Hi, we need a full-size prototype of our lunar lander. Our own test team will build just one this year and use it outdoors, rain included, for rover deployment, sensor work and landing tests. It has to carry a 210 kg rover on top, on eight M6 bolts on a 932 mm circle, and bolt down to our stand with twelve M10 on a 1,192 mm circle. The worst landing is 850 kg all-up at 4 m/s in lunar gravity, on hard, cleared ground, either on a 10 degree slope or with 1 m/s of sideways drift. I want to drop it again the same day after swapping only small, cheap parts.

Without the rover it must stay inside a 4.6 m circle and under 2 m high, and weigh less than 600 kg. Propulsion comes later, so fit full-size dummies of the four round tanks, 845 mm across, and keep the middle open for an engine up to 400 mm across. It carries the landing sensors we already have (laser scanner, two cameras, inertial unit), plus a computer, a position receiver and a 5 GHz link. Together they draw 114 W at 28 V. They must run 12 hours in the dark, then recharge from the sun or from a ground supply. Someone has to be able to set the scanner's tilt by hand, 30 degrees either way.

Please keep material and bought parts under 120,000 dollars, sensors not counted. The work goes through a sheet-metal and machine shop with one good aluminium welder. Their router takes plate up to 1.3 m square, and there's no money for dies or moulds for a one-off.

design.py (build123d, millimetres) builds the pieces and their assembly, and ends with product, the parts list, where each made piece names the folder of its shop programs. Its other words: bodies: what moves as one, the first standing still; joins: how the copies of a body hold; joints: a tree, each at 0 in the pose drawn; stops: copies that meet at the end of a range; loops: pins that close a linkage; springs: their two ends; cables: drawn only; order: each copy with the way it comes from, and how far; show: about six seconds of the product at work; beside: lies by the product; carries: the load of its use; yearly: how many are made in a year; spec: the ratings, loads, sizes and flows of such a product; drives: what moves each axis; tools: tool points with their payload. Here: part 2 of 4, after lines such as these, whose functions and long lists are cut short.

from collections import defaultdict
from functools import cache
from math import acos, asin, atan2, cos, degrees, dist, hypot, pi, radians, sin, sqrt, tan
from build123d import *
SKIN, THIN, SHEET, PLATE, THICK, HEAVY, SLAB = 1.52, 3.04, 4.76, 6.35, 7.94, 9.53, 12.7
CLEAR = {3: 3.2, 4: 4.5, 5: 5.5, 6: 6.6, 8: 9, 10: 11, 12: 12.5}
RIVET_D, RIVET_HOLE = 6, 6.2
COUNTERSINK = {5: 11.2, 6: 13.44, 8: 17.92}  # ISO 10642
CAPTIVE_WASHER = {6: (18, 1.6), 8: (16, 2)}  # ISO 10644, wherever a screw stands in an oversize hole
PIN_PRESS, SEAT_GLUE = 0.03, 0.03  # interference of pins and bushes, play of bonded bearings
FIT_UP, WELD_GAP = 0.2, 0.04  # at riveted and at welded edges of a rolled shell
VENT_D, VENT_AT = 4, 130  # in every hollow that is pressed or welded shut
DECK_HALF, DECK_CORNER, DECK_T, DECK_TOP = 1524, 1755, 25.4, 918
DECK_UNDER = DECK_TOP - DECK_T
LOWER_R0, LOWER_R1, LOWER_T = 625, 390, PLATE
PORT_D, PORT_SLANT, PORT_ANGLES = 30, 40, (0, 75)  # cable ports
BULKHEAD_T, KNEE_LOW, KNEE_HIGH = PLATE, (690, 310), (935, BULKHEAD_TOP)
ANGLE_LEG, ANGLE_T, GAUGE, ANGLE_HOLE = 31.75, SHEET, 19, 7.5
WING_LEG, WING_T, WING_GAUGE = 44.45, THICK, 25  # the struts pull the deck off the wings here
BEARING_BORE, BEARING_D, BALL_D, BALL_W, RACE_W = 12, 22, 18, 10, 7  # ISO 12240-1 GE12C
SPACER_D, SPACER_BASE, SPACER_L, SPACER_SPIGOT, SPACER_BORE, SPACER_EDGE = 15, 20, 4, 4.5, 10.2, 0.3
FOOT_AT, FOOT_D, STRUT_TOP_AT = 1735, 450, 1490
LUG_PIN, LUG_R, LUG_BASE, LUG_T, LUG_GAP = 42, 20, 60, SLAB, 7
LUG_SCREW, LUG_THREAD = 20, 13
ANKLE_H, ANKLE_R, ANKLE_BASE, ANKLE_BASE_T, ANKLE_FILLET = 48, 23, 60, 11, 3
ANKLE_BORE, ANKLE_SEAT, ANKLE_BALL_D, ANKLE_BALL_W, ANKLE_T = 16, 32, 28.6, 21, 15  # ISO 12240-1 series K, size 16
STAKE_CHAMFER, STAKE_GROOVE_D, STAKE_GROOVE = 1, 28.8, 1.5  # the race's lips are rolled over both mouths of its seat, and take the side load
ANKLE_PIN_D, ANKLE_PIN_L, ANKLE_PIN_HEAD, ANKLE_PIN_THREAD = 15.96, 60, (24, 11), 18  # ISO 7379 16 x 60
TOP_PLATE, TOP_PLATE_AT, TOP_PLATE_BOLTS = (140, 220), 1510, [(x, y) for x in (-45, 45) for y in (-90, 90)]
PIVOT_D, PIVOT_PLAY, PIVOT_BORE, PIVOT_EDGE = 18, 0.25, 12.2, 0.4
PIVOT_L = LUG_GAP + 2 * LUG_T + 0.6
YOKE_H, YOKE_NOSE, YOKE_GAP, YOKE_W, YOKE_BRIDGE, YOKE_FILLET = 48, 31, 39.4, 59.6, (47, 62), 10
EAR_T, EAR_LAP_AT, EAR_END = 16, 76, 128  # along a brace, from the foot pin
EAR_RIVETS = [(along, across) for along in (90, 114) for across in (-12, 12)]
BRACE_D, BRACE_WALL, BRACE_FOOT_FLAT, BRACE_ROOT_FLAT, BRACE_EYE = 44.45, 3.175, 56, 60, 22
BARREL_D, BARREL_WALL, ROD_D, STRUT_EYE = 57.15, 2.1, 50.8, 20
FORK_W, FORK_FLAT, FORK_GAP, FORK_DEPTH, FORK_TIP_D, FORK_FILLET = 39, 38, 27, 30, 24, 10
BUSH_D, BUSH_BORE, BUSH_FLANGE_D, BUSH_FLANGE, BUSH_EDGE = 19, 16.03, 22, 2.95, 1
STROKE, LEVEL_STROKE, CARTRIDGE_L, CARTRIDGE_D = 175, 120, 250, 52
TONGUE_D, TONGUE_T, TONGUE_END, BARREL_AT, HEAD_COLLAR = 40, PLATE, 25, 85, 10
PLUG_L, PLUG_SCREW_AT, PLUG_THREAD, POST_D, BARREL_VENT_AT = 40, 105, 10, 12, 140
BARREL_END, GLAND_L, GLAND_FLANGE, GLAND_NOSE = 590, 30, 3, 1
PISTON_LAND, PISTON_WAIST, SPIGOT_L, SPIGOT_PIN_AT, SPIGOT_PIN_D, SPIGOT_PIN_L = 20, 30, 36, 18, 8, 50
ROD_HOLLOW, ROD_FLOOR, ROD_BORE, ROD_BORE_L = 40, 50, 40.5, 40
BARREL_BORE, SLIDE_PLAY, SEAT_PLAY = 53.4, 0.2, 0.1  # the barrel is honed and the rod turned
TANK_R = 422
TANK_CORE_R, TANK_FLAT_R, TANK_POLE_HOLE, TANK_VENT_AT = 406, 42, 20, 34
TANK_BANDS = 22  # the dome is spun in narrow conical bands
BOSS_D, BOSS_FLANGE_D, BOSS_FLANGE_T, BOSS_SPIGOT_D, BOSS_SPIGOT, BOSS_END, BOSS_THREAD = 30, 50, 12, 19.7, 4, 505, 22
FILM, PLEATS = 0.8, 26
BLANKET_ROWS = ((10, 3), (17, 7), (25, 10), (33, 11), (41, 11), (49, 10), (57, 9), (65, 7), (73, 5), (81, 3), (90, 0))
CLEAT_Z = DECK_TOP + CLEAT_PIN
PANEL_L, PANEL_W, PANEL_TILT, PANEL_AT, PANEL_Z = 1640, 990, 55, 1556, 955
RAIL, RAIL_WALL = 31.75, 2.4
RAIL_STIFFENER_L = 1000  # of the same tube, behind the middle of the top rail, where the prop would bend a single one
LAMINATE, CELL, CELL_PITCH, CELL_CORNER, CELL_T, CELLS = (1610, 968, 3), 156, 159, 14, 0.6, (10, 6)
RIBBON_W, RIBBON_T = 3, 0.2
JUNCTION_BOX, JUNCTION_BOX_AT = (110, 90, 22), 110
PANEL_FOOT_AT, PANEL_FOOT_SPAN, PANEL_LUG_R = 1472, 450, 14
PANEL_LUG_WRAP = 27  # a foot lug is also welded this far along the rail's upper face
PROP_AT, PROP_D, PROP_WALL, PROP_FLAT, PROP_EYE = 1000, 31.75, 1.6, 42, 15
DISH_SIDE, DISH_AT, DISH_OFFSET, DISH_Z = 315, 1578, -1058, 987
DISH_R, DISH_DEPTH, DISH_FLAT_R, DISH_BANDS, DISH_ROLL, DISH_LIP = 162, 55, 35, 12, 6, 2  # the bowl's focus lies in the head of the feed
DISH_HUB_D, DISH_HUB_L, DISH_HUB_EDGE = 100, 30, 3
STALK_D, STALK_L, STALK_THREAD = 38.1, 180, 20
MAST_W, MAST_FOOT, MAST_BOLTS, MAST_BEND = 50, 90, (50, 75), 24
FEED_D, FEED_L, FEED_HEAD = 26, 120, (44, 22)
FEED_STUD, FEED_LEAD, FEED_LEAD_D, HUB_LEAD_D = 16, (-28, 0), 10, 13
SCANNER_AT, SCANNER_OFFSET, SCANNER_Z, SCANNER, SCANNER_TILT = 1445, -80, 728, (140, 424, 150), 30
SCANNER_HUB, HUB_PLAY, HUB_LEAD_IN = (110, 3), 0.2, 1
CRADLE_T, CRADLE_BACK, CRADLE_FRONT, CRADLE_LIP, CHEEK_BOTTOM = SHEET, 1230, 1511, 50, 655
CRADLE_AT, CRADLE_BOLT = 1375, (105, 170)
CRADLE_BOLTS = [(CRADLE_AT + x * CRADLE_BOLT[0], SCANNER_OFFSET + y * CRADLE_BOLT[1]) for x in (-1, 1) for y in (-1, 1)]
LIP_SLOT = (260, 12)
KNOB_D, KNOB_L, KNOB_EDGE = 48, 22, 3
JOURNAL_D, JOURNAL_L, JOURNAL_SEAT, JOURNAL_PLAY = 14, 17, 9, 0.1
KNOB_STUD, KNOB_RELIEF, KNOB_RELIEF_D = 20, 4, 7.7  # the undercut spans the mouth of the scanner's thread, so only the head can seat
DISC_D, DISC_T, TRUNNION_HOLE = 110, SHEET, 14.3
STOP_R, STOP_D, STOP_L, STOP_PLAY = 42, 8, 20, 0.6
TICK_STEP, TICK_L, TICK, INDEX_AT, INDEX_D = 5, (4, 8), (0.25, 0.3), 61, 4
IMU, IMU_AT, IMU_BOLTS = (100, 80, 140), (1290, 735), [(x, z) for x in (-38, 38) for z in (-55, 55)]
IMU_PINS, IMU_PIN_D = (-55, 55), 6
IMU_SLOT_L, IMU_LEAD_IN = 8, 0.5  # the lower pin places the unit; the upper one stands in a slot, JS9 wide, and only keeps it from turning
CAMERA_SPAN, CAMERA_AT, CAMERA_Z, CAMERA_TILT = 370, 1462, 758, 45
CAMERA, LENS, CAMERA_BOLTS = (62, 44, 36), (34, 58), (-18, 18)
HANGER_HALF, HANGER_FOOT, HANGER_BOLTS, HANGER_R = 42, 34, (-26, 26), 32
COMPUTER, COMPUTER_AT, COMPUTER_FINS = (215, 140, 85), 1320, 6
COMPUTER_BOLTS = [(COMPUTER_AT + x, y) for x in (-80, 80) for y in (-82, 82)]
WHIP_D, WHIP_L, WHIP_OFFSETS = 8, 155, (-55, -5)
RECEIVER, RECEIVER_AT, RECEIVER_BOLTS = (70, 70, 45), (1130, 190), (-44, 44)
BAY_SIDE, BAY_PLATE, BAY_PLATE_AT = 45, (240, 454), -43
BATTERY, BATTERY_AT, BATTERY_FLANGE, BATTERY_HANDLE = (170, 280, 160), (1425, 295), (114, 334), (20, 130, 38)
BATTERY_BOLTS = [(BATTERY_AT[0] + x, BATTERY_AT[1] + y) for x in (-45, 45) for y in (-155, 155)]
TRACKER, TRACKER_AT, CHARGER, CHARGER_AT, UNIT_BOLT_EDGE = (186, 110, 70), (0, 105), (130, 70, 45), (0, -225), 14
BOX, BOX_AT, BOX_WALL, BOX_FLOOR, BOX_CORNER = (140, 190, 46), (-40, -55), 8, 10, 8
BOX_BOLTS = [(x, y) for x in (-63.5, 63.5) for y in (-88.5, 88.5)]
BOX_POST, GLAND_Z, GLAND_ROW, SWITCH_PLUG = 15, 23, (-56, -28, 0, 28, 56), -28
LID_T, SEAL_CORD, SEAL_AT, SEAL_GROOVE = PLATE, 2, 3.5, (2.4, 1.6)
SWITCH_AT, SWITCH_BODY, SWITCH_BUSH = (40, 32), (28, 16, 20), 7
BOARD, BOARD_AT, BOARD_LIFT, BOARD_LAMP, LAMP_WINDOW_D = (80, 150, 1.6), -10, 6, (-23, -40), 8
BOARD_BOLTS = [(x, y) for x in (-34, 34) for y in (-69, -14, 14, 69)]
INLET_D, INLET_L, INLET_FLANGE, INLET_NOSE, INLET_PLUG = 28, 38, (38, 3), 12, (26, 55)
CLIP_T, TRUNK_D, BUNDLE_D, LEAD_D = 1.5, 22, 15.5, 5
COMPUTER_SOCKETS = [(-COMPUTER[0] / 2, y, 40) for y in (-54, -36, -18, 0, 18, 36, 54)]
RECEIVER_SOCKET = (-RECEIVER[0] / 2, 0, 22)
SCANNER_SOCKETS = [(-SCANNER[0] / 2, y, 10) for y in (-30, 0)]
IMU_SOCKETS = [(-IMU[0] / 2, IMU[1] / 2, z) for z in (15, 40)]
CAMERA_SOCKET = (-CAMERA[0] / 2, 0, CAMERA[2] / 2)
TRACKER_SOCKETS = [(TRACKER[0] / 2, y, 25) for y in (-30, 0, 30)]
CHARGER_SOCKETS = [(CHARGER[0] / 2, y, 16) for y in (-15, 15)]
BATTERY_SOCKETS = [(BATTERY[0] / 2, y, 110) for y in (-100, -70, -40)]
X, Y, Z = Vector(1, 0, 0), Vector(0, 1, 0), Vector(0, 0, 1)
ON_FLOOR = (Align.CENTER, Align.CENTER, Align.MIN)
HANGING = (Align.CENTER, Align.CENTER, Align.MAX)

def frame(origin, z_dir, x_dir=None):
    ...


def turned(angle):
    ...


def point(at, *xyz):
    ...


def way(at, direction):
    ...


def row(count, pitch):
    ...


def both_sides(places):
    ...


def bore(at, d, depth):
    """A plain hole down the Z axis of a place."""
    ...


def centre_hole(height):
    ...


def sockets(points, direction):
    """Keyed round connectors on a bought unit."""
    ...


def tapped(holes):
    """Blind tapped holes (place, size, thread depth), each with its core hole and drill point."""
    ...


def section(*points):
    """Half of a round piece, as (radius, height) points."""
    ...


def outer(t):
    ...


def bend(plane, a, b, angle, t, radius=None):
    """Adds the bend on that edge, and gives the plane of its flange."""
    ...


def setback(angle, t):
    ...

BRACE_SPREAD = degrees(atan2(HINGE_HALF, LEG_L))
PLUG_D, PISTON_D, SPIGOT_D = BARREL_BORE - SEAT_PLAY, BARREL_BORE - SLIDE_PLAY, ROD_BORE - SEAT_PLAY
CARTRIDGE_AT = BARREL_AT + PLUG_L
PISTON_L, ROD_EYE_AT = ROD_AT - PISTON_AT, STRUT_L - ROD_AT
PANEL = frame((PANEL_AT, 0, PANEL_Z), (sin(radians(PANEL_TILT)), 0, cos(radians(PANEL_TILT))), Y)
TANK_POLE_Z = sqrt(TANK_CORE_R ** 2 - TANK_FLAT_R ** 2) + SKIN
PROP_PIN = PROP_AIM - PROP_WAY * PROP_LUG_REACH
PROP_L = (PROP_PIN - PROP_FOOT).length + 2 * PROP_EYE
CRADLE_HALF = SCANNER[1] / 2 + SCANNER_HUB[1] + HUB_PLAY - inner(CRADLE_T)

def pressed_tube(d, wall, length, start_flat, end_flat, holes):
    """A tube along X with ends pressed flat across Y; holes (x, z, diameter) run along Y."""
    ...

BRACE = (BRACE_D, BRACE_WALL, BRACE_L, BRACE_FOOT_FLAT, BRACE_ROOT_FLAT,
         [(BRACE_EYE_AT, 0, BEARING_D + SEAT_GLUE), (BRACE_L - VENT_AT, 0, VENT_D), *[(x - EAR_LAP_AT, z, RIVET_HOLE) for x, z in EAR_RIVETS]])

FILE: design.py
BARREL = (BARREL_D, (BARREL_D - BARREL_BORE) / 2, BARREL_END - BARREL_AT, 0, 0, [(PLUG_SCREW_AT - BARREL_AT, 0, CLEAR[5]), (BARREL_VENT_AT - BARREL_AT, 0, VENT_D)])
PROP = (PROP_D, PROP_WALL, PROP_L, PROP_FLAT, PROP_FLAT, [(PROP_EYE, 0, CLEAR[10]), (PROP_L - PROP_EYE, 0, CLEAR[10]), (VENT_AT, 0, VENT_D)])


def make_lower_strut():
    return pressed_tube(*BRACE)


def make_strut_barrel():
    return pressed_tube(*BARREL)


ROD_EYE, ROD_VENT = frame((0, FORK_W / 2, ROD_EYE_AT), Y), Pos(0, 0, ROD_EYE_AT - FORK_DEPTH)
ROD_PIN_HOLES = [frame((0, hand * ROD_D / 2, SPIGOT_PIN_AT), Y * hand) for hand in (-1, 1)]


def make_strut_rod():
    """Z runs down from the face that the piston's shoulder bears on. The fork straddles the foot post; the piston's pin has play, and only retains."""
    with BuildPart() as rod:
        Cylinder(ROD_D / 2, ROD_EYE_AT, align=ON_FLOOR)
        chamfer(rod.edges().sort_by(Axis.Z)[0], 0.5)
        with Locations((0, 0, ROD_EYE_AT)):
            Sphere(ROD_D / 2, 0, 90, align=ON_FLOOR)
        with BuildSketch(Plane.YZ):
            for y, width, depth in ((0, FORK_GAP, FORK_DEPTH), *[(hand * (FORK_W + ROD_D) / 2, ROD_D, FORK_FLAT + FORK_FILLET) for hand in (-1, 1)]):
                with Locations((y, ROD_EYE_AT)):
                    RectangleRounded(width, 2 * depth, FORK_FILLET)
        extrude(amount=ROD_D, both=True, mode=Mode.SUBTRACT)
        Cylinder(ROD_HOLLOW / 2, ROD_EYE_AT - ROD_FLOOR, align=ON_FLOOR, mode=Mode.SUBTRACT)
        Cylinder(ROD_BORE / 2, ROD_BORE_L, align=ON_FLOOR, mode=Mode.SUBTRACT)
        bore(ROD_EYE, BUSH_D, FORK_W)
        bore(ROD_VENT, VENT_D, ROD_FLOOR - FORK_DEPTH)
        bore(ROD_PIN_HOLES[0], CLEAR[SPIGOT_PIN_D], ROD_D)
    return rod.part


BUSH_L = (FORK_W - FORK_GAP) / 2


def make_fork_bush():
    """Pressed into a prong from inside the fork; its flange centres the ball of the foot."""
    with BuildPart() as part:
        Cylinder(BUSH_FLANGE_D / 2, BUSH_FLANGE, align=HANGING)
        chamfer(part.edges().sort_by(Axis.Z)[0], BUSH_EDGE)
        Cylinder((BUSH_D + PIN_PRESS) / 2, BUSH_L, align=ON_FLOOR)
        chamfer(part.edges().sort_by(Axis.Z)[-1], PIVOT_EDGE)
        Hole(BUSH_BORE / 2)
    return part.part


YOKE_EYE = frame((0, YOKE_W / 2, 0), Y)


def ear_rivets(hand):
    """On the outer face of one ear of the yoke."""
    return [turned(hand * BRACE_SPREAD) * frame((along, hand * (BRACE_WALL + EAR_T), across), Y * hand) for along, across in EAR_RIVETS]


def make_foot_yoke():
    """Two cheeks for the foot pin, a bridge, and two ears that the braces are riveted to. X runs up the leg."""
    spread = radians(BRACE_SPREAD)
    back, front = BRACE_WALL / cos(spread), (BRACE_WALL + EAR_T) / cos(spread)
    tip = [tuple(point(turned(BRACE_SPREAD), EAR_END, y, 0))[:2] for y in (BRACE_WALL, BRACE_WALL + EAR_T)]
    corners = [(YOKE_BRIDGE[1], back + YOKE_BRIDGE[1] * tan(spread)), ((YOKE_W / 2 - front) / tan(spread), YOKE_W / 2), (YOKE_BRIDGE[0], YOKE_GAP / 2)]
    half = [corners[0], *tip, corners[1], (-YOKE_NOSE, YOKE_W / 2), (-YOKE_NOSE, YOKE_GAP / 2), corners[2]]
    with BuildPart() as yoke:
        with BuildSketch() as plan:
            Polygon(*half, *[(x, -y) for x, y in half[::-1]], align=None)
            fillet([plan.vertices().sort_by_distance((x, hand * y, 0))[0] for x, y in corners for hand in (-1, 1)], YOKE_FILLET)
        extrude(amount=YOKE_H / 2, both=True)
        bore(YOKE_EYE, ANKLE_BORE, YOKE_W)
        for at in ear_rivets(-1) + ear_rivets(1):
            bore(at, RIVET_HOLE, EAR_T)
    return yoke.part


POST_SCREWS = [frame((x, y, 0), -Z) for x in (-LUG_SCREW, LUG_SCREW) for y in (-LUG_SCREW, LUG_SCREW)]


def post_outline():
    """The foot post seen along its pin, from the middle of its base."""
    half, rise = ANKLE_BASE / 2, ANKLE_H - ANKLE_BASE_T
    lean = acos(ANKLE_R / hypot(half, rise)) - atan2(rise, half)
    x, y = ANKLE_R * cos(lean), ANKLE_H + ANKLE_R * sin(lean)
    with BuildSketch() as outline:
        with BuildLine():
            Polyline((-x, y), (-half, ANKLE_BASE_T), (-half, 0), (half, 0), (half, ANKLE_BASE_T), (x, y))
            ThreePointArc((x, y), (0, ANKLE_H + ANKLE_R), (-x, y))
        make_face()
    return outline.face()


def make_foot_post():
    with BuildPart() as post:
        extrude(Plane.XZ * post_outline(), amount=ANKLE_BASE / 2, both=True)
        with BuildSketch(Plane.YZ):
            with Locations(*[(hand * (ANKLE_T + ANKLE_BASE) / 2, ANKLE_BASE_T + ANKLE_H) for hand in (-1, 1)]):
                RectangleRounded(ANKLE_BASE, 2 * ANKLE_H, ANKLE_FILLET)
        extrude(amount=ANKLE_BASE, both=True, mode=Mode.SUBTRACT)
        bore(frame((0, ANKLE_T / 2, ANKLE_H), Y), ANKLE_SEAT + SEAT_GLUE, ANKLE_T)
        chamfer(post.edges(Select.LAST).filter_by(GeomType.CIRCLE), STAKE_CHAMFER)
        for at in POST_SCREWS:
            bore(at, 6, ANKLE_BASE_T)
    return post.part


def lug_holes():
    return [(frame((x, -LUG_PIN, LUG_T / 2), -Y), 6, LUG_THREAD) for x in (-LUG_SCREW, LUG_SCREW)]


def lug_outline(stock=0.0):
    """A lug about its pin; stock is left on its base for the face mill."""
    with BuildSketch() as outline:
        with BuildLine():
            Polyline((-LUG_R, 0), (-LUG_BASE / 2, -LUG_PIN - stock), (LUG_BASE / 2, -LUG_PIN - stock), (LUG_R, 0))
            ThreePointArc((LUG_R, 0), (0, LUG_R), (-LUG_R, 0))
        make_face()
        Circle(PIVOT_D / 2, mode=Mode.SUBTRACT)
    return outline.face()


def make_pivot_lug():
    with BuildPart() as lug:
        extrude(lug_outline(), amount=LUG_T, dir=Z)
        tapped(lug_holes())
    return lug.part


# On the far face of a plate that carries two lugs
LUG_SCREWS = [frame((x, y, 0), -Z) for x in (-LUG_SCREW, LUG_SCREW) for y in both_sides([(LUG_GAP + LUG_T) / 2])]


def countersunk_plate(outline, t, screws, size):
    with BuildPart() as plate:
        extrude(outline, amount=t, dir=Z)
        with Locations(*screws):
            CounterSinkHole(CLEAR[size] / 2, COUNTERSINK[size] / 2, t, 90)
    return plate.part


def foot_outline():
    with BuildSketch() as outline:
        Circle(FOOT_D / 2)
    return outline.face()


def top_plate_outline():
    with BuildSketch() as outline:
        with Locations((TOP_PLATE_AT - STRUT_TOP_AT, 0)):
            RectangleRounded(*TOP_PLATE, 8)
            with Locations(*TOP_PLATE_BOLTS):
                Circle(CLEAR[8] / 2, mode=Mode.SUBTRACT)
    return outline.face()


def make_foot_disc():
    return countersunk_plate(foot_outline(), HEAVY, POST_SCREWS, 6)


def make_strut_top_plate():
    return countersunk_plate(top_plate_outline(), HEAVY, LUG_SCREWS, 6)


def bush(d, bore_d, length, edge=0.0):
    with BuildPart() as part:
        with BuildSketch():
            Circle(d / 2)
            Circle(bore_d / 2, mode=Mode.SUBTRACT)
        extrude(amount=length)
        if edge:
            chamfer(part.edges().filter_by(GeomType.CIRCLE).group_by(SortBy.RADIUS)[-1], edge)
    return part.part


def make_pivot_sleeve():
    return bush(PIVOT_D - PIVOT_PLAY, PIVOT_BORE, PIVOT_L, PIVOT_EDGE)


def make_ball_spacer():
    """Its spigot is bonded into the ball, so that a brace goes into its fork with nothing loose. Conical, so that the brace can tilt."""
    with BuildPart() as spacer:
        Cylinder(SPACER_BASE / 2, SPACER_L, align=ON_FLOOR)
        chamfer(spacer.edges().sort_by(Axis.Z)[-1], (SPACER_BASE - SPACER_D) / 2)
        Cylinder(BEARING_BORE / 2, SPACER_L + SPACER_SPIGOT, align=ON_FLOOR)
        chamfer(spacer.edges().sort_by(Axis.Z)[-1], SPACER_EDGE)
        Hole(SPACER_BORE / 2)
    return spacer.part


POST_END = CARTRIDGE_AT + CARTRIDGE_L - STROKE


def plug_holes():
    return [(frame((0, hand * PLUG_D / 2, PLUG_SCREW_AT), Y * hand), 5, PLUG_THREAD) for hand in (-1, 1)]


def make_strut_head():
    """Tongue, cone, the plug that seats the cartridge, and the post that ends the stroke. Z runs down the strut from its top pin."""
    tongue, plug, post = TONGUE_D / 2, PLUG_D / 2, POST_D / 2
    with BuildPart() as head:
        revolve(section((0, -STRUT_EYE), (tongue - 1, -STRUT_EYE), (tongue, 1 - STRUT_EYE), (tongue, TONGUE_END), (BARREL_D / 2, BARREL_AT - HEAD_COLLAR),
                        (BARREL_D / 2, BARREL_AT), (plug, BARREL_AT), (plug, CARTRIDGE_AT - 1), (plug - 1, CARTRIDGE_AT), (post, CARTRIDGE_AT),
                        (post, POST_END - 1), (post - 1, POST_END), (0, POST_END)), Axis.Z)
        centre_hole(POST_END)
        with Locations(*[(0, hand * (TONGUE_T + TONGUE_D) / 2, TONGUE_END) for hand in (-1, 1)]):
            Box(BARREL_D, TONGUE_D, TONGUE_END + STRUT_EYE, align=HANGING, mode=Mode.SUBTRACT)
        bore(frame((0, TONGUE_T / 2, 0), Y), PIVOT_D, TONGUE_T)
        tapped(plug_holes())
    return head.part


def make_strut_piston():
    with BuildPart() as piston:
        Cylinder(PISTON_D / 2, PISTON_L, align=ON_FLOOR)
        chamfer(piston.edges().sort_by(Axis.Z)[0], 1)
        with BuildSketch(Plane.XY.offset(PISTON_LAND)):
            Circle(BARREL_D / 2)
            Circle(PISTON_WAIST / 2, mode=Mode.SUBTRACT)
        extrude(amount=PISTON_L - 2 * PISTON_LAND, mode=Mode.SUBTRACT)
        with Locations((0, 0, PISTON_L)):
            Cylinder(SPIGOT_D / 2, SPIGOT_L, align=ON_FLOOR)
        chamfer(piston.edges().sort_by(Axis.Z)[-1], 1)
        centre_hole(PISTON_L + SPIGOT_L)
        bore(frame((0, ROD_D / 2, PISTON_L + SPIGOT_PIN_AT), Y), SPIGOT_PIN_D - PIN_PRESS, ROD_D)
    return piston.part


def make_strut_gland():
    with BuildPart() as gland:
        Cylinder(PLUG_D / 2, GLAND_L, align=ON_FLOOR)
        chamfer(gland.edges().sort_by(Axis.Z)[0], 0.3)
        with Locations((0, 0, GLAND_L)):
            Cylinder(BARREL_D / 2, GLAND_FLANGE, align=ON_FLOOR)
        chamfer(gland.edges().sort_by(Axis.Z)[-1], GLAND_NOSE)
        Hole((ROD_D + SLIDE_PLAY) / 2)
    return gland.part


def make_crush_cartridge():
    return bush(CARTRIDGE_D, POST_D + 1, CARTRIDGE_L)


def bearing_race(d, ball_d, width):
    with BuildPart() as race:
        Cylinder(d / 2, width)
        Sphere(ball_d / 2 + 0.03, mode=Mode.SUBTRACT)
    return race.part


def bearing_ball(bore_d, ball_d, width):
    with BuildPart() as ball:
        Sphere(ball_d / 2)
        Cylinder(ball_d, width, mode=Mode.INTERSECT)
        Hole(bore_d / 2 + 0.02)
    return ball.part


def make_bearing_race():
    return bearing_race(BEARING_D, BALL_D, RACE_W)


def make_bearing_ball():
    return bearing_ball(BEARING_BORE, BALL_D, BALL_W)


def make_foot_race():
    """As staked: on each face, the lip outside the V groove lies on the chamfer of the post."""
    rim, face, root = ANKLE_SEAT / 2, ANKLE_T / 2, STAKE_GROOVE_D / 2
    with BuildPart() as race:
        add(bearing_race(ANKLE_SEAT, ANKLE_BALL_D, ANKLE_T))
        lip = section((rim, face - STAKE_CHAMFER), (rim + STAKE_CHAMFER, face), (rim, face))
        revolve([lip, lip.mirror(Plane.XY)], Axis.Z)
        groove = section((root, face - STAKE_GROOVE), (root + STAKE_GROOVE, face), (root - STAKE_GROOVE * tan(radians(30)), face))
        revolve([groove, groove.mirror(Plane.XY)], Axis.Z, mode=Mode.SUBTRACT)
    return race.part


def make_foot_ball():
    return bearing_ball(ANKLE_BORE, ANKLE_BALL_D, ANKLE_BALL_W)


# ---------------------------------------------------------------- tanks

def tank_profile(extra=0.0):
    """(radius, height) from the pole's flat to the equator, on the inside or that far outside it."""
    start = asin(TANK_FLAT_R / TANK_CORE_R)
    angles = [start + (pi / 2 - start) * k / TANK_BANDS for k in range(TANK_BANDS + 1)]
    points = [((TANK_CORE_R + extra) * sin(a), (TANK_CORE_R + extra) * cos(a)) for a in angles]
    top = TANK_POLE_Z - SKIN + extra
    return [(TANK_POLE_HOLE / 2, top), (points[0][0], top), *points[1:]]


def make_tank_half():
    with BuildPart() as half:
        revolve(section(*tank_profile(), *tank_profile(SKIN)[::-1]), Axis.Z)
        bore(Pos(TANK_VENT_AT, 0, TANK_POLE_Z), VENT_D, SKIN)
    return half.part


BOSS_L = BOSS_END - TANK_POLE_Z


def make_tank_boss():
    with BuildPart() as boss:
        Cylinder(BOSS_D / 2, BOSS_L, align=ON_FLOOR)
        chamfer(boss.edges().sort_by(Axis.Z)[-1], 1)
        Cylinder(BOSS_FLANGE_D / 2, BOSS_FLANGE_T, align=ON_FLOOR)
        Cylinder(BOSS_SPIGOT_D / 2, BOSS_SPIGOT, align=HANGING)
        tapped([(Pos(0, 0, BOSS_L), 10, BOSS_THREAD)])
    return boss.part


def make_foil_blanket():
    """Gold film over one tank half, gathered at the pole: its pleats fan out and fade toward the equator."""
    def rings(extra):
        turns = [pi * (k + 0.35 * sin(2.4 * k)) / PLEATS for k in range(2 * PLEATS)]
        hem = TANK_POLE_Z + BOSS_FLANGE_T + extra
        out = [[Vector(r * cos(a), r * sin(a), hem) for a in turns] for r in (BOSS_D / 2 + 1, BOSS_FLANGE_D / 2 + 5)]
        for latitude, depth in BLANKET_ROWS:
            radii = [TANK_R + extra - k % 2 * depth * (0.65 + 0.35 * sin(1.7 * k + latitude / 9)) for k in range(2 * PLEATS)]
            across, up = sin(radians(latitude)), cos(radians(latitude))
            out.append([Vector(across * cos(a), across * sin(a), up) * r for a, r in zip(turns, radii)])
        return out

    face, lining = rings(FILM), rings(0)
    loop, facets = face + lining[::-1] + face[:1], []
    for near, far in zip(loop, loop[1:]):
        for k in range(2 * PLEATS):
            a, b = (near, far) if near[0].Z >= far[0].Z else (far, near)
            facets += [Face(Wire.make_polygon(p)) for p in ((a[k - 1], b[k - 1], b[k]), (a[k - 1], b[k], a[k]))]
    with BuildPart() as blanket:
        add(Solid(Shell(facets)), clean=False)
    return blanket.part


# ---------------------------------------------------------------- solar panels

def panel_rail(length):
    """Box tube along X, mitred; its long side lies at Y = -RAIL / 2."""
    with BuildPart() as rail:
        with BuildSketch(Plane.YZ):
            Rectangle(RAIL, RAIL)
            Rectangle(RAIL - 2 * RAIL_WALL, RAIL - 2 * RAIL_WALL, mode=Mode.SUBTRACT)
        extrude(amount=length / 2, both=True)
        with BuildSketch():
            Trapezoid(length, RAIL, 45)
        extrude(amount=RAIL, both=True, mode=Mode.INTERSECT)
        bore(frame((0, RAIL / 2, 0), Y), VENT_D, RAIL_WALL)
    return rail.part


def make_panel_long_rail():
    return panel_rail(PANEL_L)


def make_panel_short_rail():
    return panel_rail(PANEL_W)


def make_panel_rail_stiffener():
    """Welded behind the top rail along both seams. Its ends stay open, so that it drains."""
    with BuildPart() as stiffener:
        with BuildSketch(Plane.YZ):
            Rectangle(RAIL, RAIL)
            Rectangle(RAIL - 2 * RAIL_WALL, RAIL - 2 * RAIL_WALL, mode=Mode.SUBTRACT)
        extrude(amount=RAIL_STIFFENER_L / 2, both=True)
    return stiffener.part

def make_panel_back():
    with BuildPart() as back:
        with BuildSketch():
            RectangleRounded(PANEL_L, PANEL_W, 3)
            with Locations((0, JUNCTION_BOX_AT - PANEL_W / 2)):
                RectangleRounded(JUNCTION_BOX[0] + 4, JUNCTION_BOX[1] + 4, 10, mode=Mode.SUBTRACT)
        extrude(amount=SKIN)
    return back.part


def panel_lug(seat, pin_at, pin_z, wrap=0, depth=RAIL):
    """From the back of a long rail, or of its stiffener, to a pin: X up the slope, Y away from the cells. With a wrap, it reaches round the rail as a gusset."""
    pin = point(PANEL.inverse(), pin_at, 0, pin_z)
    eye = Vector(pin.Y, -pin.Z - SKIN - depth)
    aim = (eye - Vector(seat + RAIL / 2, 0)).normalized() * PANEL_LUG_R
    if wrap:
        flank = [(seat + RAIL + FIT_UP, 0), (seat + RAIL + FIT_UP, -wrap), (eye.X + PANEL_LUG_R, -wrap), eye + X * PANEL_LUG_R]
    else:
        flank = [(seat + RAIL - 2, 0), (seat + RAIL - 2, 6), eye + aim.cross(Z)]
    with BuildPart() as lug:
        with BuildSketch():
            with BuildLine():
                Polyline((seat + 2, 0), *flank)
                ThreePointArc(flank[-1], eye + aim, eye - aim.cross(Z))
                Line(eye - aim.cross(Z), (seat + 2, 0))
            make_face()
            with Locations(eye):
                Circle(CLEAR[10] / 2, mode=Mode.SUBTRACT)
        extrude(amount=PLATE)
    return lug.part


def make_panel_foot_lug():
    return panel_lug(0, PANEL_FOOT_AT, CLEAT_Z, PANEL_LUG_WRAP)


def make_panel_prop_lug():
    return panel_lug(PANEL_W - RAIL, PROP_PIN.X, PROP_PIN.Z, depth=2 * RAIL)


def make_panel_prop():
    return pressed_tube(*PROP)


def make_laminate():
    with BuildPart() as laminate:
        Box(*LAMINATE, align=ON_FLOOR)
    return laminate.part


def make_cell_strings():
    """Sixty cells with cut corners, each row strung on two ribbons."""
    with BuildPart() as cells:
        with BuildSketch(mode=Mode.PRIVATE) as cell:
            Rectangle(CELL, CELL)
            chamfer(cell.vertices(), CELL_CORNER)
        with BuildSketch():
            with GridLocations(CELL_PITCH, CELL_PITCH, *CELLS):
                add(cell.sketch)
            Rectangle(RIBBON_W, (CELLS[1] - 1) * CELL_PITCH)
        extrude(amount=CELL_T)
        with BuildSketch():
            with Locations(*[(0, y + offset) for y in row(CELLS[1], CELL_PITCH) for offset in row(2, CELL / 2)]):
                Rectangle((CELLS[0] - 1) * CELL_PITCH + CELL, RIBBON_W)
        extrude(amount=CELL_T + RIBBON_T)
    return cells.part


def make_junction_box():
    with BuildPart() as box:
        Box(*JUNCTION_BOX, align=HANGING)
        fillet(box.edges().filter_by(Axis.Z), 8)
    return box.part


# ---------------------------------------------------------------- dish

def dish_profile(extra=0.0):
    """(radius, height) from the centre hole over the bowl to the lip, on the hollow face or that far behind it."""
    radii = [DISH_FLAT_R + (DISH_R - DISH_FLAT_R) * k / DISH_BANDS for k in range(1, DISH_BANDS + 1)]
    curve = DISH_DEPTH / (DISH_R ** 2 - DISH_FLAT_R ** 2)
    bowl = [(r, SKIN + curve * (r ** 2 - DISH_FLAT_R ** 2), atan2(2 * curve * r, 1)) for r in radii]
    r, z, lean = bowl[-1]
    r, z = r - DISH_ROLL * sin(lean), z + DISH_ROLL * cos(lean)
    roll = [(r + DISH_ROLL * sin(a), z - DISH_ROLL * cos(a), a) for a in (lean + (pi / 2 - lean) * k / 3 for k in (1, 2, 3))]
    points = [(CLEAR[10] / 2, SKIN, 0), (DISH_FLAT_R, SKIN, 0), *bowl, *roll, (r + DISH_ROLL, z + DISH_LIP, pi / 2)]
    return [(r + extra * sin(a), z - extra * cos(a)) for r, z, a in points]


def make_dish():
    with BuildPart() as dish:
        revolve(section(*dish_profile(), *dish_profile(SKIN)[::-1]), Axis.Z)
        bore(Pos(*FEED_LEAD, SKIN), FEED_LEAD_D, SKIN)
    return dish.part


def make_dish_stalk():
    with BuildPart() as stalk:
        Cylinder(STALK_D / 2, STALK_L, align=ON_FLOOR)
        chamfer(stalk.edges().filter_by(GeomType.CIRCLE), 1)
        tapped([(Pos(0, 0, STALK_L), 10, STALK_THREAD), (Rot(180, 0, 0), 10, STALK_THREAD)])
    return stalk.part


def make_dish_hub():
    """Bonded on the stalk, it backs the flat of the dish."""
    with BuildPart() as hub:
        Cylinder(DISH_HUB_D / 2, DISH_HUB_L, align=HANGING)
        chamfer(hub.edges().sort_by(Axis.Z)[0], DISH_HUB_EDGE)
        Hole((STALK_D + SLIDE_PLAY) / 2)
        bore(Pos(*FEED_LEAD), HUB_LEAD_D, DISH_HUB_L)
    return hub.part


def make_dish_mast():
    back = MAST_BEND + SHEET
    with BuildPart() as mast:
        with BuildSketch():
            with Locations((-MAST_W / 2, back)):
                Rectangle(MAST_W, MAST_FOOT - back, align=Align.MIN)
            with Locations(*[(0, y) for y in MAST_BOLTS]):
                Circle(CLEAR[6] / 2, mode=Mode.SUBTRACT)
        extrude(amount=SHEET)
        upright = bend(Plane.XY, (-MAST_W / 2, back), (MAST_W / 2, back), 90, SHEET, MAST_BEND)
        with BuildSketch(upright):
            Rectangle(MAST_W, DISH_Z - DECK_TOP - back, align=Align.MIN)
            with Locations((MAST_W / 2, DISH_Z - DECK_TOP - back)):
                Circle(MAST_W / 2)
                Circle(CLEAR[10] / 2, mode=Mode.SUBTRACT)
        extrude(amount=SHEET)
    return mast.part


def make_radio_feed():
    with BuildPart() as feed:
        Cylinder(FEED_D / 2, FEED_L, align=ON_FLOOR)
        with Locations((0, 0, FEED_L)):
            Cylinder(FEED_HEAD[0] / 2, FEED_HEAD[1], align=HANGING)
        fillet(feed.edges().sort_by(Axis.Z)[-1], 6)
        Cylinder(5, FEED_STUD, align=HANGING)
    return feed.part


# ---------------------------------------------------------------- sensors

CRADLE = frame((0, SCANNER_OFFSET, DECK_UNDER), -Z, X)
CHEEK_FACE = CRADLE_HALF + outer(CRADLE_T)
IMU_PLACE = Pos(IMU_AT[0], SCANNER_OFFSET + CHEEK_FACE, IMU_AT[1])
IMU_SEAT = Plane(CRADLE.inverse() * IMU_PLACE * frame((0, 0, 0), Y, Z))  # on the cheek's outer face, X along the line of the pins


def make_sensor_cradle():
    """A web under the deck, two cheeks for the scanner, and a slotted front lip."""
    t = CRADLE_T
    depth = lambda z: DECK_UNDER - outer(t) - z
    front, length = CRADLE_FRONT - t, CRADLE_FRONT - t - CRADLE_BACK
    lip_half, swing = CRADLE_HALF - 2 * t, SCANNER_TILT - degrees(STOP_PLAY / 2 / STOP_R)
    with BuildPart() as cradle:
        with BuildSketch():
            with Locations((CRADLE_BACK, -CRADLE_HALF)):
                Rectangle(length, 2 * CRADLE_HALF, align=Align.MIN)
            with Locations((front, -lip_half)):
                Rectangle(t, 2 * lip_half, align=Align.MIN)
            with Locations(*[(x, y - SCANNER_OFFSET) for x, y in CRADLE_BOLTS]):
                Circle(CLEAR[6] / 2, mode=Mode.SUBTRACT)
        extrude(amount=t)
        for hand in (-1, 1):
            edge = [(CRADLE_BACK, hand * CRADLE_HALF), (front, hand * CRADLE_HALF)][::-hand]
            cheek = bend(Plane.XY, *edge, 90, t)
            along = lambda x: x - CRADLE_BACK if hand > 0 else front - x
            with BuildSketch(cheek) as outline:
                Rectangle(length, depth(CHEEK_BOTTOM), align=Align.MIN)
                chamfer(outline.vertices().sort_by_distance((along(front), depth(CHEEK_BOTTOM)))[0], 45)
                with Locations((along(SCANNER_AT), depth(SCANNER_Z))):
                    Circle(TRUNNION_HOLE / 2, mode=Mode.SUBTRACT)
                    SlotArc(Edge.make_circle(STOP_R, start_angle=90 - swing, end_angle=90 + swing), STOP_D + STOP_PLAY, mode=Mode.SUBTRACT)
                    with Locations((0, -INDEX_AT)):
                        Circle(INDEX_D / 2, mode=Mode.SUBTRACT)
                with Locations(*[(along(IMU_AT[0] + x), depth(IMU_AT[1] + z)) for x, z in IMU_BOLTS]):
                    Circle(CLEAR[5] / 2, mode=Mode.SUBTRACT)
            extrude(amount=t)
        lip = bend(Plane.XY, (CRADLE_FRONT, -lip_half), (CRADLE_FRONT, lip_half), 90, t)
        with BuildSketch(lip):
            Rectangle(2 * lip_half, CRADLE_LIP, align=Align.MIN)
            with Locations((lip_half, CRADLE_LIP / 2)):
                SlotOverall(*LIP_SLOT, mode=Mode.SUBTRACT)
        extrude(amount=t)
        with BuildSketch(IMU_SEAT):
            with Locations((IMU_PINS[0], 0)):
                Circle(IMU_PIN_D / 2)
            with Locations((IMU_PINS[1], 0)):
                SlotOverall(IMU_SLOT_L, IMU_PIN_D)
        extrude(amount=-t, mode=Mode.SUBTRACT)
        chamfer(cradle.edges(Select.LAST).group_by(Axis.Y)[0], IMU_LEAD_IN)
    return cradle.part


# The two hub faces of the scanner: Z outward, X up
HUBS = [frame((0, hand * (SCANNER[1] / 2 + SCANNER_HUB[1]), 0), Y * hand, Z) for hand in (-1, 1)]


def scanner_holes():
    return [(hub * Pos(0, 0, -JOURNAL_SEAT), 10, KNOB_STUD + 2) for hub in HUBS]


def make_laser_scanner():
    with BuildPart() as scanner:
        Box(*SCANNER)
        chamfer(scanner.edges().filter_by(Axis.Y).group_by(Axis.Z)[0], 28)
        fillet(scanner.edges().filter_by(Axis.Y), 8)
        Cylinder(SCANNER_HUB[0] / 2, SCANNER[1] + 2 * SCANNER_HUB[1], rotation=(90, 0, 0))
        chamfer([scanner.edges().sort_by(Axis.Y)[end] for end in (0, -1)], HUB_LEAD_IN)
        with BuildSketch(Plane.YZ.offset(SCANNER[0] / 2)):
            with Locations((SCANNER[1] / 4, 10)):
                RectangleRounded(0.4 * SCANNER[1], 0.6 * SCANNER[2], 10)
        extrude(amount=-3, mode=Mode.SUBTRACT)
        for hub in HUBS:
            bore(hub, JOURNAL_D + JOURNAL_PLAY, JOURNAL_SEAT)
            bore(hub * Pos(-STOP_R, 0, 0), STOP_D + STOP_PLAY / 2, STOP_L - DISC_T)
        tapped(scanner_holes())
        sockets(SCANNER_SOCKETS, -X)
    return scanner.part


def disc_outline():
    with BuildSketch() as outline:
        Circle(DISC_D / 2)
        Circle(TRUNNION_HOLE / 2, mode=Mode.SUBTRACT)
        with Locations((-STOP_R, 0)):
            Circle((STOP_D - PIN_PRESS) / 2, mode=Mode.SUBTRACT)
    return outline.face()


def disc_ticks():
    """(angle, inner radius, outer radius). Every third tick is long."""
    return [(a, DISC_D / 2 - 1 - TICK_L[a % (3 * TICK_STEP) == 0], DISC_D / 2 - 1) for a in range(-SCANNER_TILT, SCANNER_TILT + 1, TICK_STEP)]


def make_clamp_disc():
    """Turns with the scanner on its stop pin, and shows the tilt against the index hole of the cheek. The knob squeezes the cheek between it and the hub."""
    with BuildPart() as disc:
        extrude(disc_outline(), amount=DISC_T, dir=Z)
        for angle, start, end in disc_ticks():
            with Locations(turned(angle) * Pos((start + end) / 2, 0, DISC_T)):
                Box(end - start, *TICK, align=HANGING, mode=Mode.SUBTRACT)
    return disc.part


def make_clamp_knob():
    """Its plain journal is the scanner's trunnion."""
    with BuildPart() as knob:
        Cylinder(KNOB_D / 2, KNOB_L, align=ON_FLOOR)
        chamfer(knob.edges().sort_by(Axis.Z)[-1], KNOB_EDGE)
        for d, length in ((JOURNAL_D, JOURNAL_L), (10, JOURNAL_L + KNOB_STUD)):
            Cylinder(d / 2, length, align=HANGING)
            chamfer(knob.edges().sort_by(Axis.Z)[0], 1)
        with BuildSketch(Plane.XY.offset(-JOURNAL_L)):
            Circle(JOURNAL_D / 2)
            Circle(KNOB_RELIEF_D / 2, mode=Mode.SUBTRACT)
        extrude(amount=-KNOB_RELIEF, mode=Mode.SUBTRACT)
    return knob.part


def imu_holes():
    return [(frame((x, 0, z), -Y), 5, 12) for x, z in IMU_BOLTS]


def make_inertial_unit():
    with BuildPart() as unit:
        Box(*IMU, align=(Align.CENTER, Align.MIN, Align.CENTER))
        fillet(unit.edges().filter_by(Axis.Y), 6)
        tapped(imu_holes())
        with BuildSketch(Plane.XZ):
            with Locations(*[(0, z) for z in IMU_PINS]):
                Circle(IMU_PIN_D / 2 - 0.015)
        extrude(amount=CRADLE_T)
        sockets(IMU_SOCKETS, -X)
    return unit.part


HANGER_DROP = DECK_UNDER - CAMERA_Z


def camera_place():
    """On the back of a hanger: X along the line of sight, Z away from the hanger."""
    return frame((0, 0, HANGER_DROP), -Y, (cos(radians(CAMERA_TILT)), 0, sin(radians(CAMERA_TILT))))


def make_camera_hanger():
    back = setback(90, THIN)
    with BuildPart() as hanger:
        with BuildSketch():
            with Locations((-HANGER_HALF, back)):
                Rectangle(2 * HANGER_HALF, HANGER_FOOT - back, align=Align.MIN)
            with Locations(*[(x, GAUGE) for x in HANGER_BOLTS]):
                Circle(CLEAR[6] / 2, mode=Mode.SUBTRACT)
        extrude(amount=THIN)
        upright = bend(Plane.XY, (-HANGER_HALF, back), (HANGER_HALF, back), 90, THIN)
        with BuildSketch(upright):
            eye = HANGER_DROP - back
            Polygon((0, 0), (2 * HANGER_HALF, 0), (HANGER_HALF + HANGER_R, eye), (HANGER_HALF - HANGER_R, eye), align=None)
            with Locations((HANGER_HALF, eye)):
                Circle(HANGER_R)
        extrude(amount=THIN)
        for x in CAMERA_BOLTS:
            bore(camera_place() * Pos(x, 0, 0), CLEAR[4], THIN)
    return hanger.part


def camera_holes():
    return [(frame((x, 0, 0), -Z), 4, 8) for x in CAMERA_BOLTS]


def make_camera():
    with BuildPart() as camera:
        Box(*CAMERA, align=ON_FLOOR)
        fillet(camera.edges().filter_by(Axis.X), 3)
        with BuildSketch(Plane.YZ.offset(CAMERA[0] / 2)):
            with Locations((0, CAMERA[2] / 2)):
                Circle(LENS[0] / 2)
        extrude(amount=LENS[1])
        bore(frame((CAMERA[0] / 2 + LENS[1], 0, CAMERA[2] / 2), X), LENS[0] - 5, 4)
        tapped(camera_holes())
        sockets([CAMERA_SOCKET], -X)
    return camera.part


def make_computer():
    length, width, height = COMPUTER
    with BuildPart() as computer:
        Box(*COMPUTER, align=ON_FLOOR)
        with Locations(*[(0, hand * width / 2, height / 2 + 5 + z) for hand in (-1, 1) for z in row(COMPUTER_FINS, 11)]):
            Box(length - 12, 10, 5, mode=Mode.SUBTRACT)
        with Locations((length / 2, 0, height / 2)):
            Box(3, width - 30, height - 40, mode=Mode.SUBTRACT)
        with BuildSketch():
            Rectangle(length - 24, width + 44)
            with Locations(*[(x - COMPUTER_AT, y) for x, y in COMPUTER_BOLTS]):
                Circle(CLEAR[6] / 2, mode=Mode.SUBTRACT)
        extrude(amount=THIN)
        with Locations(*[(length / 2 - 25, y, height) for y in WHIP_OFFSETS]):
            Cylinder(WHIP_D / 2, WHIP_L, align=ON_FLOOR)
        sockets(COMPUTER_SOCKETS, -X)
    return computer.part


def make_receiver():
    with BuildPart() as receiver:
        Box(*RECEIVER, align=ON_FLOOR)
        fillet(receiver.edges().filter_by(Axis.Z), 10)
        fillet(receiver.edges().group_by(Axis.Z)[-1], 6)
        with BuildSketch():
            SlotCenterToCenter(RECEIVER_BOLTS[1] - RECEIVER_BOLTS[0], 20, rotation=90)
            with Locations(*[(0, y) for y in RECEIVER_BOLTS]):
                Circle(CLEAR[6] / 2, mode=Mode.SUBTRACT)
        extrude(amount=THIN)
        sockets([RECEIVER_SOCKET], -X)
    return receiver.part


# ---------------------------------------------------------------- power

def unit_holes(size):
    """In the base of the tracker or the charger."""
    return [(frame((x * (size[0] / 2 - UNIT_BOLT_EDGE), y * (size[1] / 2 - UNIT_BOLT_EDGE), 0), -Z), 5, 12) for x in (-1, 1) for y in (-1, 1)]


def bay_screws():
    """Countersunk in the face of the equipment plate that lies on the deck."""
    units = [Pos(*at) * hole for size, at in ((TRACKER, TRACKER_AT), (CHARGER, CHARGER_AT)) for hole, _, _ in unit_holes(size)]
    return units + [Pos(*BOX_AT) * frame((x, y, 0), -Z) for x, y in BOX_BOLTS]


def bay_outline():
    with BuildSketch() as outline:
        with Locations((0, BAY_PLATE_AT)):
            RectangleRounded(*BAY_PLATE, 8)
        with GridLocations(2 * CRADLE_BOLT[0], 2 * CRADLE_BOLT[1], 2, 2):
            Circle(CLEAR[6] / 2, mode=Mode.SUBTRACT)
    return outline.face()


def make_equipment_plate():
    return countersunk_plate(bay_outline(), PLATE, bay_screws(), 5)


def make_battery():
    """A sealed case with two flanges and a handle. Each socket has its fuse under a cap on the outboard face."""
    with BuildPart() as battery:
        Box(*BATTERY, align=ON_FLOOR)
        fillet(battery.edges().filter_by(Axis.Z), 8)
        with BuildSketch():
            RectangleRounded(*BATTERY_FLANGE, 8)
            with Locations(*[(x - BATTERY_AT[0], y - BATTERY_AT[1]) for x, y in BATTERY_BOLTS]):
                Circle(CLEAR[6] / 2, mode=Mode.SUBTRACT)
        extrude(amount=SHEET)
        width, span, height = BATTERY_HANDLE
        with BuildSketch(Plane.YZ):
            with Locations((0, BATTERY[2])):
                RectangleRounded(span, 2 * height, 14)
                RectangleRounded(span - 16, 2 * height - 16, 6, mode=Mode.SUBTRACT)
        extrude(amount=width / 2, both=True)
        sockets(BATTERY_SOCKETS, X)
        sockets([(-x, y, z) for x, y, z in BATTERY_SOCKETS], -X)
    return battery.part


def finned_unit(size, plugs):
    with BuildPart() as case:
        Box(*size, align=ON_FLOOR)
        with Locations(*[(0, y, size[2]) for y in row(size[1] // 14 - 1, 14)]):
            Box(size[0], 8, size[2] / 4, align=HANGING, mode=Mode.SUBTRACT)
        tapped(unit_holes(size))
        sockets(plugs, X)
    return case.part


def make_tracker():
    return finned_unit(TRACKER, TRACKER_SOCKETS)


def make_charger():
    return finned_unit(CHARGER, CHARGER_SOCKETS)


def box_holes():
    lid = [(Pos(x, y, BOX[2]), 4, 12) for x, y in BOX_BOLTS]
    feet = [(frame((x, y, 0), -Z), 5, 12) for x, y in BOX_BOLTS]
    return lid + feet + [(Pos(BOARD_AT + x, y, BOX_FLOOR), 3, 6) for x, y in BOARD_BOLTS]


def gland_places():
    """For the scanner, the inertial unit, the computer and the battery."""
    return [frame((BOX[0] / 2, y, GLAND_Z), X) for y in GLAND_ROW if y != SWITCH_PLUG]


SWITCH = frame((-BOX[0] / 2, *SWITCH_AT), -X, Y)


def box_room():
    """The inside of the power box: a post is left in each corner for its screws."""
    with BuildSketch() as room:
        Rectangle(BOX[0] - 2 * BOX_WALL, BOX[1] - 2 * BOX_WALL)
        chamfer(room.vertices(), BOX_POST)
        fillet(room.vertices(), BOX_CORNER)
    return room.face()


def seal_line(offset=0.0):
    """The middle of the lid's seal, or a line that far outside it."""
    return box_room().outer_wire().offset_2d(SEAL_AT + offset)


def make_power_box():
    width, depth = SEAL_GROOVE
    with BuildPart() as box:
        Box(*BOX, align=ON_FLOOR)
        extrude(Pos(0, 0, BOX_FLOOR) * box_room(), amount=BOX[2], dir=Z, mode=Mode.SUBTRACT)
        extrude(Pos(0, 0, BOX[2]) * Face(seal_line(width / 2), [seal_line(-width / 2)]), amount=depth, dir=-Z, mode=Mode.SUBTRACT)
        tapped(box_holes())
        for at in gland_places():
            bore(at, 12, BOX_WALL)
        bore(SWITCH, CLEAR[12], BOX_WALL)
    return box.part


def make_lid_seal():
    line = seal_line()
    with BuildPart() as seal:
        with BuildSketch(Plane(line @ 0, z_dir=line % 0)):
            Circle(SEAL_CORD / 2)
        sweep(path=line)
    return seal.part


def drilled_plate(size, t, holes, d):
    with BuildPart() as plate:
        with BuildSketch():
            RectangleRounded(*size[:2], 2)
            with Locations(*holes):
                Circle(d / 2, mode=Mode.SUBTRACT)
        extrude(amount=t)
    return plate.part


def make_power_box_lid():
    with BuildPart() as lid:
        add(drilled_plate(BOX, LID_T, BOX_BOLTS, CLEAR[4]))
        bore(Pos(BOARD_AT + BOARD_LAMP[0], BOARD_LAMP[1], LID_T), LAMP_WINDOW_D, LID_T)
    return lid.part


def make_power_board():
    return drilled_plate(BOARD, BOARD[2], BOARD_BOLTS, CLEAR[3])


def make_board_spacer():
    return bush(6, CLEAR[3], BOARD_LIFT)


def make_cable_gland():
    with BuildPart() as gland:
        with BuildSketch():
            RegularPolygon(15 / 2, 6, major_radius=False)
        extrude(amount=3.5)
        revolve(section((0, -8), (6, -8), (6, 5.5), (8.4, 5.5), (8.4, 17), (6, 22), (0, 22)), Axis.Z)
        Hole(6.5 / 2)
    return gland.part


def grommet(grip, hole=PORT_D, wall=4):
    """Its groove runs from Z = 0 down."""
    r, lip = hole / 2, 0.75 * wall
    with BuildPart() as part:
        revolve(section((r - wall, 2.5), (r + lip, 2.5), (r + lip, 0), (r - 0.1, 0), (r - 0.1, -grip), (r + lip / 2, -grip),
                        (r + lip / 6, -grip - 2.5), (r - wall, -grip - 2.5)), Axis.Z)
    return part.part


def make_toggle_switch():
    with BuildPart() as switch:
        with Locations((0, 0, -BOX_WALL)):
            Box(*SWITCH_BODY, align=HANGING)
        revolve(section((0, -BOX_WALL), (6, -BOX_WALL), (6, SWITCH_BUSH), (2, SWITCH_BUSH), (3, 24), (0, 26)), Axis.Z)
    return switch.part


def panel_nut(d, flats, height):
    with BuildPart() as nut:
        with BuildSketch():
            RegularPolygon(flats / 2, 6, major_radius=False)
            Circle(d / 2, mode=Mode.SUBTRACT)
        extrude(amount=height)
    return nut.part


def make_switch_nut():
    return panel_nut(12, 18, 6)


def make_ground_inlet():
    """Goes up through a cable hole of the deck, and faces down."""
    with BuildPart() as inlet:
        Cylinder(INLET_D / 2, INLET_L, align=HANGING)
        Cylinder(INLET_FLANGE[0] / 2, INLET_FLANGE[1], align=ON_FLOOR)
        Cylinder(INLET_D / 2, INLET_NOSE, align=ON_FLOOR)
    return inlet.part


def make_inlet_nut():
    return panel_nut(INLET_D, 36, 6)


def make_breakaway_plug():
    d, length = INLET_PLUG
    with BuildPart() as plug:
        Cylinder(d / 2, length, align=ON_FLOOR)
        chamfer(plug.edges().sort_by(Axis.Z)[-1], d / 4)
    return plug.part


def clip_reach(d):
    """From the screw of a P-clip to the middle of its loop."""
    return max(16, d / 2 + CLIP_T + 7)


def cable_clip(d):
    """A P-clip that grips that diameter; its loop lies along X."""
    reach = clip_reach(d)
    with BuildPart() as p_clip:
        with BuildSketch(Plane.YZ):
            with Locations((-reach, 0)):
                Rectangle(reach + 8, CLIP_T, align=Align.MIN)
            with Locations((-reach, d / 2 + CLIP_T + 0.1)):
                Circle(d / 2 + CLIP_T)
                Circle(d / 2, mode=Mode.SUBTRACT)
        extrude(amount=7, both=True)
        Hole(CLEAR[6] / 2)
    return p_clip.part


def make_lamp_lens():
    with BuildPart() as lens:
        revolve(section((0, -4), (LAMP_WINDOW_D / 2 - 0.1, -4), (LAMP_WINDOW_D / 2 - 0.1, 0), (6, 0), (6, 1), (3.5, 2), (0, 2)), Axis.Z)
    return lens.part


def make_ground_plug():
    with BuildPart() as plug:
        revolve(section((0, 0), (7, 0), (14, 25), (14, 70), (0, 70)), Axis.Z)
        bore(Pos(0, 0, 70), 22, 12)
    return plug.part


# ---------------------------------------------------------------- standard fasteners

def cap_screw(d, length):
    head, key = {3: (5.5, 2.5), 4: (7, 3), 5: (8.5, 4), 6: (10, 5), 8: (13, 6), 10: (16, 8), 12: (18, 10)}[d]
    with BuildPart() as screw:
        Cylinder(head / 2, d, align=ON_FLOOR)
        Cylinder(d / 2, length, align=HANGING)
        with BuildSketch(Plane.XY.offset(d)):
            RegularPolygon(key / 2, 6, major_radius=False)
        extrude(amount=-0.55 * d, mode=Mode.SUBTRACT)
    return screw.part


def sems_screw(d, length):
    """A cap screw with a captive washer, whose underside is its origin."""
    washer, t = CAPTIVE_WASHER[d]
    with BuildPart() as screw:
        with Locations((0, 0, t)):
            add(cap_screw(d, length))
        Cylinder(washer / 2, t, align=ON_FLOOR)
    return screw.part


def make_foot_pivot_bolt():
    """A shoulder screw: its nut is tight on the shoulder, and leaves the yoke free."""
    head, height = ANKLE_PIN_HEAD
    with BuildPart() as screw:
        Cylinder(head / 2, height, align=ON_FLOOR)
        for d, length, edge in ((ANKLE_PIN_D, ANKLE_PIN_L, 0.5), (12, ANKLE_PIN_L + ANKLE_PIN_THREAD, 1)):
            Cylinder(d / 2, length, align=HANGING)
            chamfer(screw.edges().sort_by(Axis.Z)[0], edge)
        with BuildSketch(Plane.XY.offset(height)):
            RegularPolygon(4, 6, major_radius=False)
        extrude(amount=-6, mode=Mode.SUBTRACT)
    return screw.part


def low_screw(head, key, socket):
    """A countersunk or button head screw, from its half section."""
    with BuildPart() as screw:
        revolve(section(*head), Axis.Z)
        with BuildSketch(Plane.XY.offset(head[0][1])):
            RegularPolygon(key / 2, 6, major_radius=False)
        extrude(amount=-socket, mode=Mode.SUBTRACT)
    return screw.part


def countersunk_screw(d, length):
    head = COUNTERSINK[d] / 2
    return low_screw([(0, 0), (head, 0), (d / 2, d / 2 - head), (d / 2, -length), (0, -length)], {5: 3, 6: 4, 8: 5}[d], d / 2 - 0.5)


def make_plug_screw():
    return low_screw([(0, 2.75), (1.9, 2.75), (4.3, 1.1), (4.75, 0.4), (4.75, 0), (2.5, 0), (2.5, -10), (0, -10)], 3, 2)


def hex_bolt(d, length):
    with BuildPart() as bolt:
        with BuildSketch():
            RegularPolygon(1.5 * d / 2, 6, major_radius=False)
        extrude(amount=0.625 * d)
        Cylinder(d / 2, length, align=HANGING)
    return bolt.part


def lock_nut(d):
    flats, hexagon, height = {10: (16, 8.4, 11.4), 12: (18, 10.8, 14.4)}[d]
    with BuildPart() as nut:
        with BuildSketch():
            RegularPolygon(flats / 2, 6, major_radius=False)
        extrude(amount=hexagon)
        Cylinder(flats / 2 - 0.6, height, align=ON_FLOOR)
        Hole(d / 2)
    return nut.part


WASHER = (24, 13, 2.5)


def dowel(d, length):
    with BuildPart() as pin:
        Cylinder(d / 2, length, align=ON_FLOOR)
        chamfer(pin.edges().filter_by(GeomType.CIRCLE), d / 10)
    return pin.part


RIVET_GRIPS = {"Rivet": round(ANGLE_T + BULKHEAD_T, 2), "Cone rivet": round(ANGLE_T + FIT_UP + LOWER_T + 0.04, 2), "Ear rivet": round(EAR_T + 2 * BRACE_WALL, 2),
               "Wing rivet": round(WING_T + BULKHEAD_T, 2)}


def rivet(grip):
    with BuildPart() as part:
        dome = [(RIVET_D / 2, 0), (5.25, 0), (4.4, 1.9), (2.6, 3.2), (0, 3.6)]
        revolve(section(*dome[::-1], *[(r, -grip - z) for r, z in dome]), Axis.Z)
    return part.part


# ---------------------------------------------------------------- the copies, and the order they go in

places, joins, joints, loops, stops, springs = defaultdict(list), [], [], [], [], []
bodies = {"frame": []}


def put(piece, at, body=None):
    places[piece].append(at)
    name = f"{piece}-{len(places[piece])}"
    if body:
        bodies.setdefault(body, []).append(name)
    return name


def step(names, direction=None, travel=60):
    names = [names] if isinstance(names, str) else list(names)
    return {"put": names} if direction is None else {"put": names, "from": list(direction), "travel": travel}


def fasten(piece, heads, travel=30, body=None):
    """Screws, rivets or nuts that all go in along their common axis."""
    return step([put(piece, at, body) for at in heads], way(heads[0], Z), travel)


def reach_in(piece, heads, travel, *approach):
    """The same, where the fasteners are first brought in from the side."""
    return {"put": [put(piece, at) for at in heads], "path": [list(move) for move in (way(heads[0], Z) * travel, *approach)]}


def group(name, steps, direction, travel):
    return [{"group": name, "steps": steps}, step("@" + name, direction, travel)]


def join(kind, one, *others):
    joins.extend([one, other, kind] for other in others)


def cone_steps(ring_below, panels, ring_above, angles):
    """TIG: the panels are butt-welded to each other and fillet-welded to both rings."""
    for panel, following in list(zip(panels, panels[1:] + panels[:1]))[:len(panels) if len(panels) > 2 else 1]:
        join("weld", panel, following)
    join("weld", ring_below, *panels)
    join("weld", ring_above, *panels)
    return [step(ring_below), *[step(p, way(turned(a), X), 700) for p, a in zip(panels, angles)], step(ring_above, Z)]
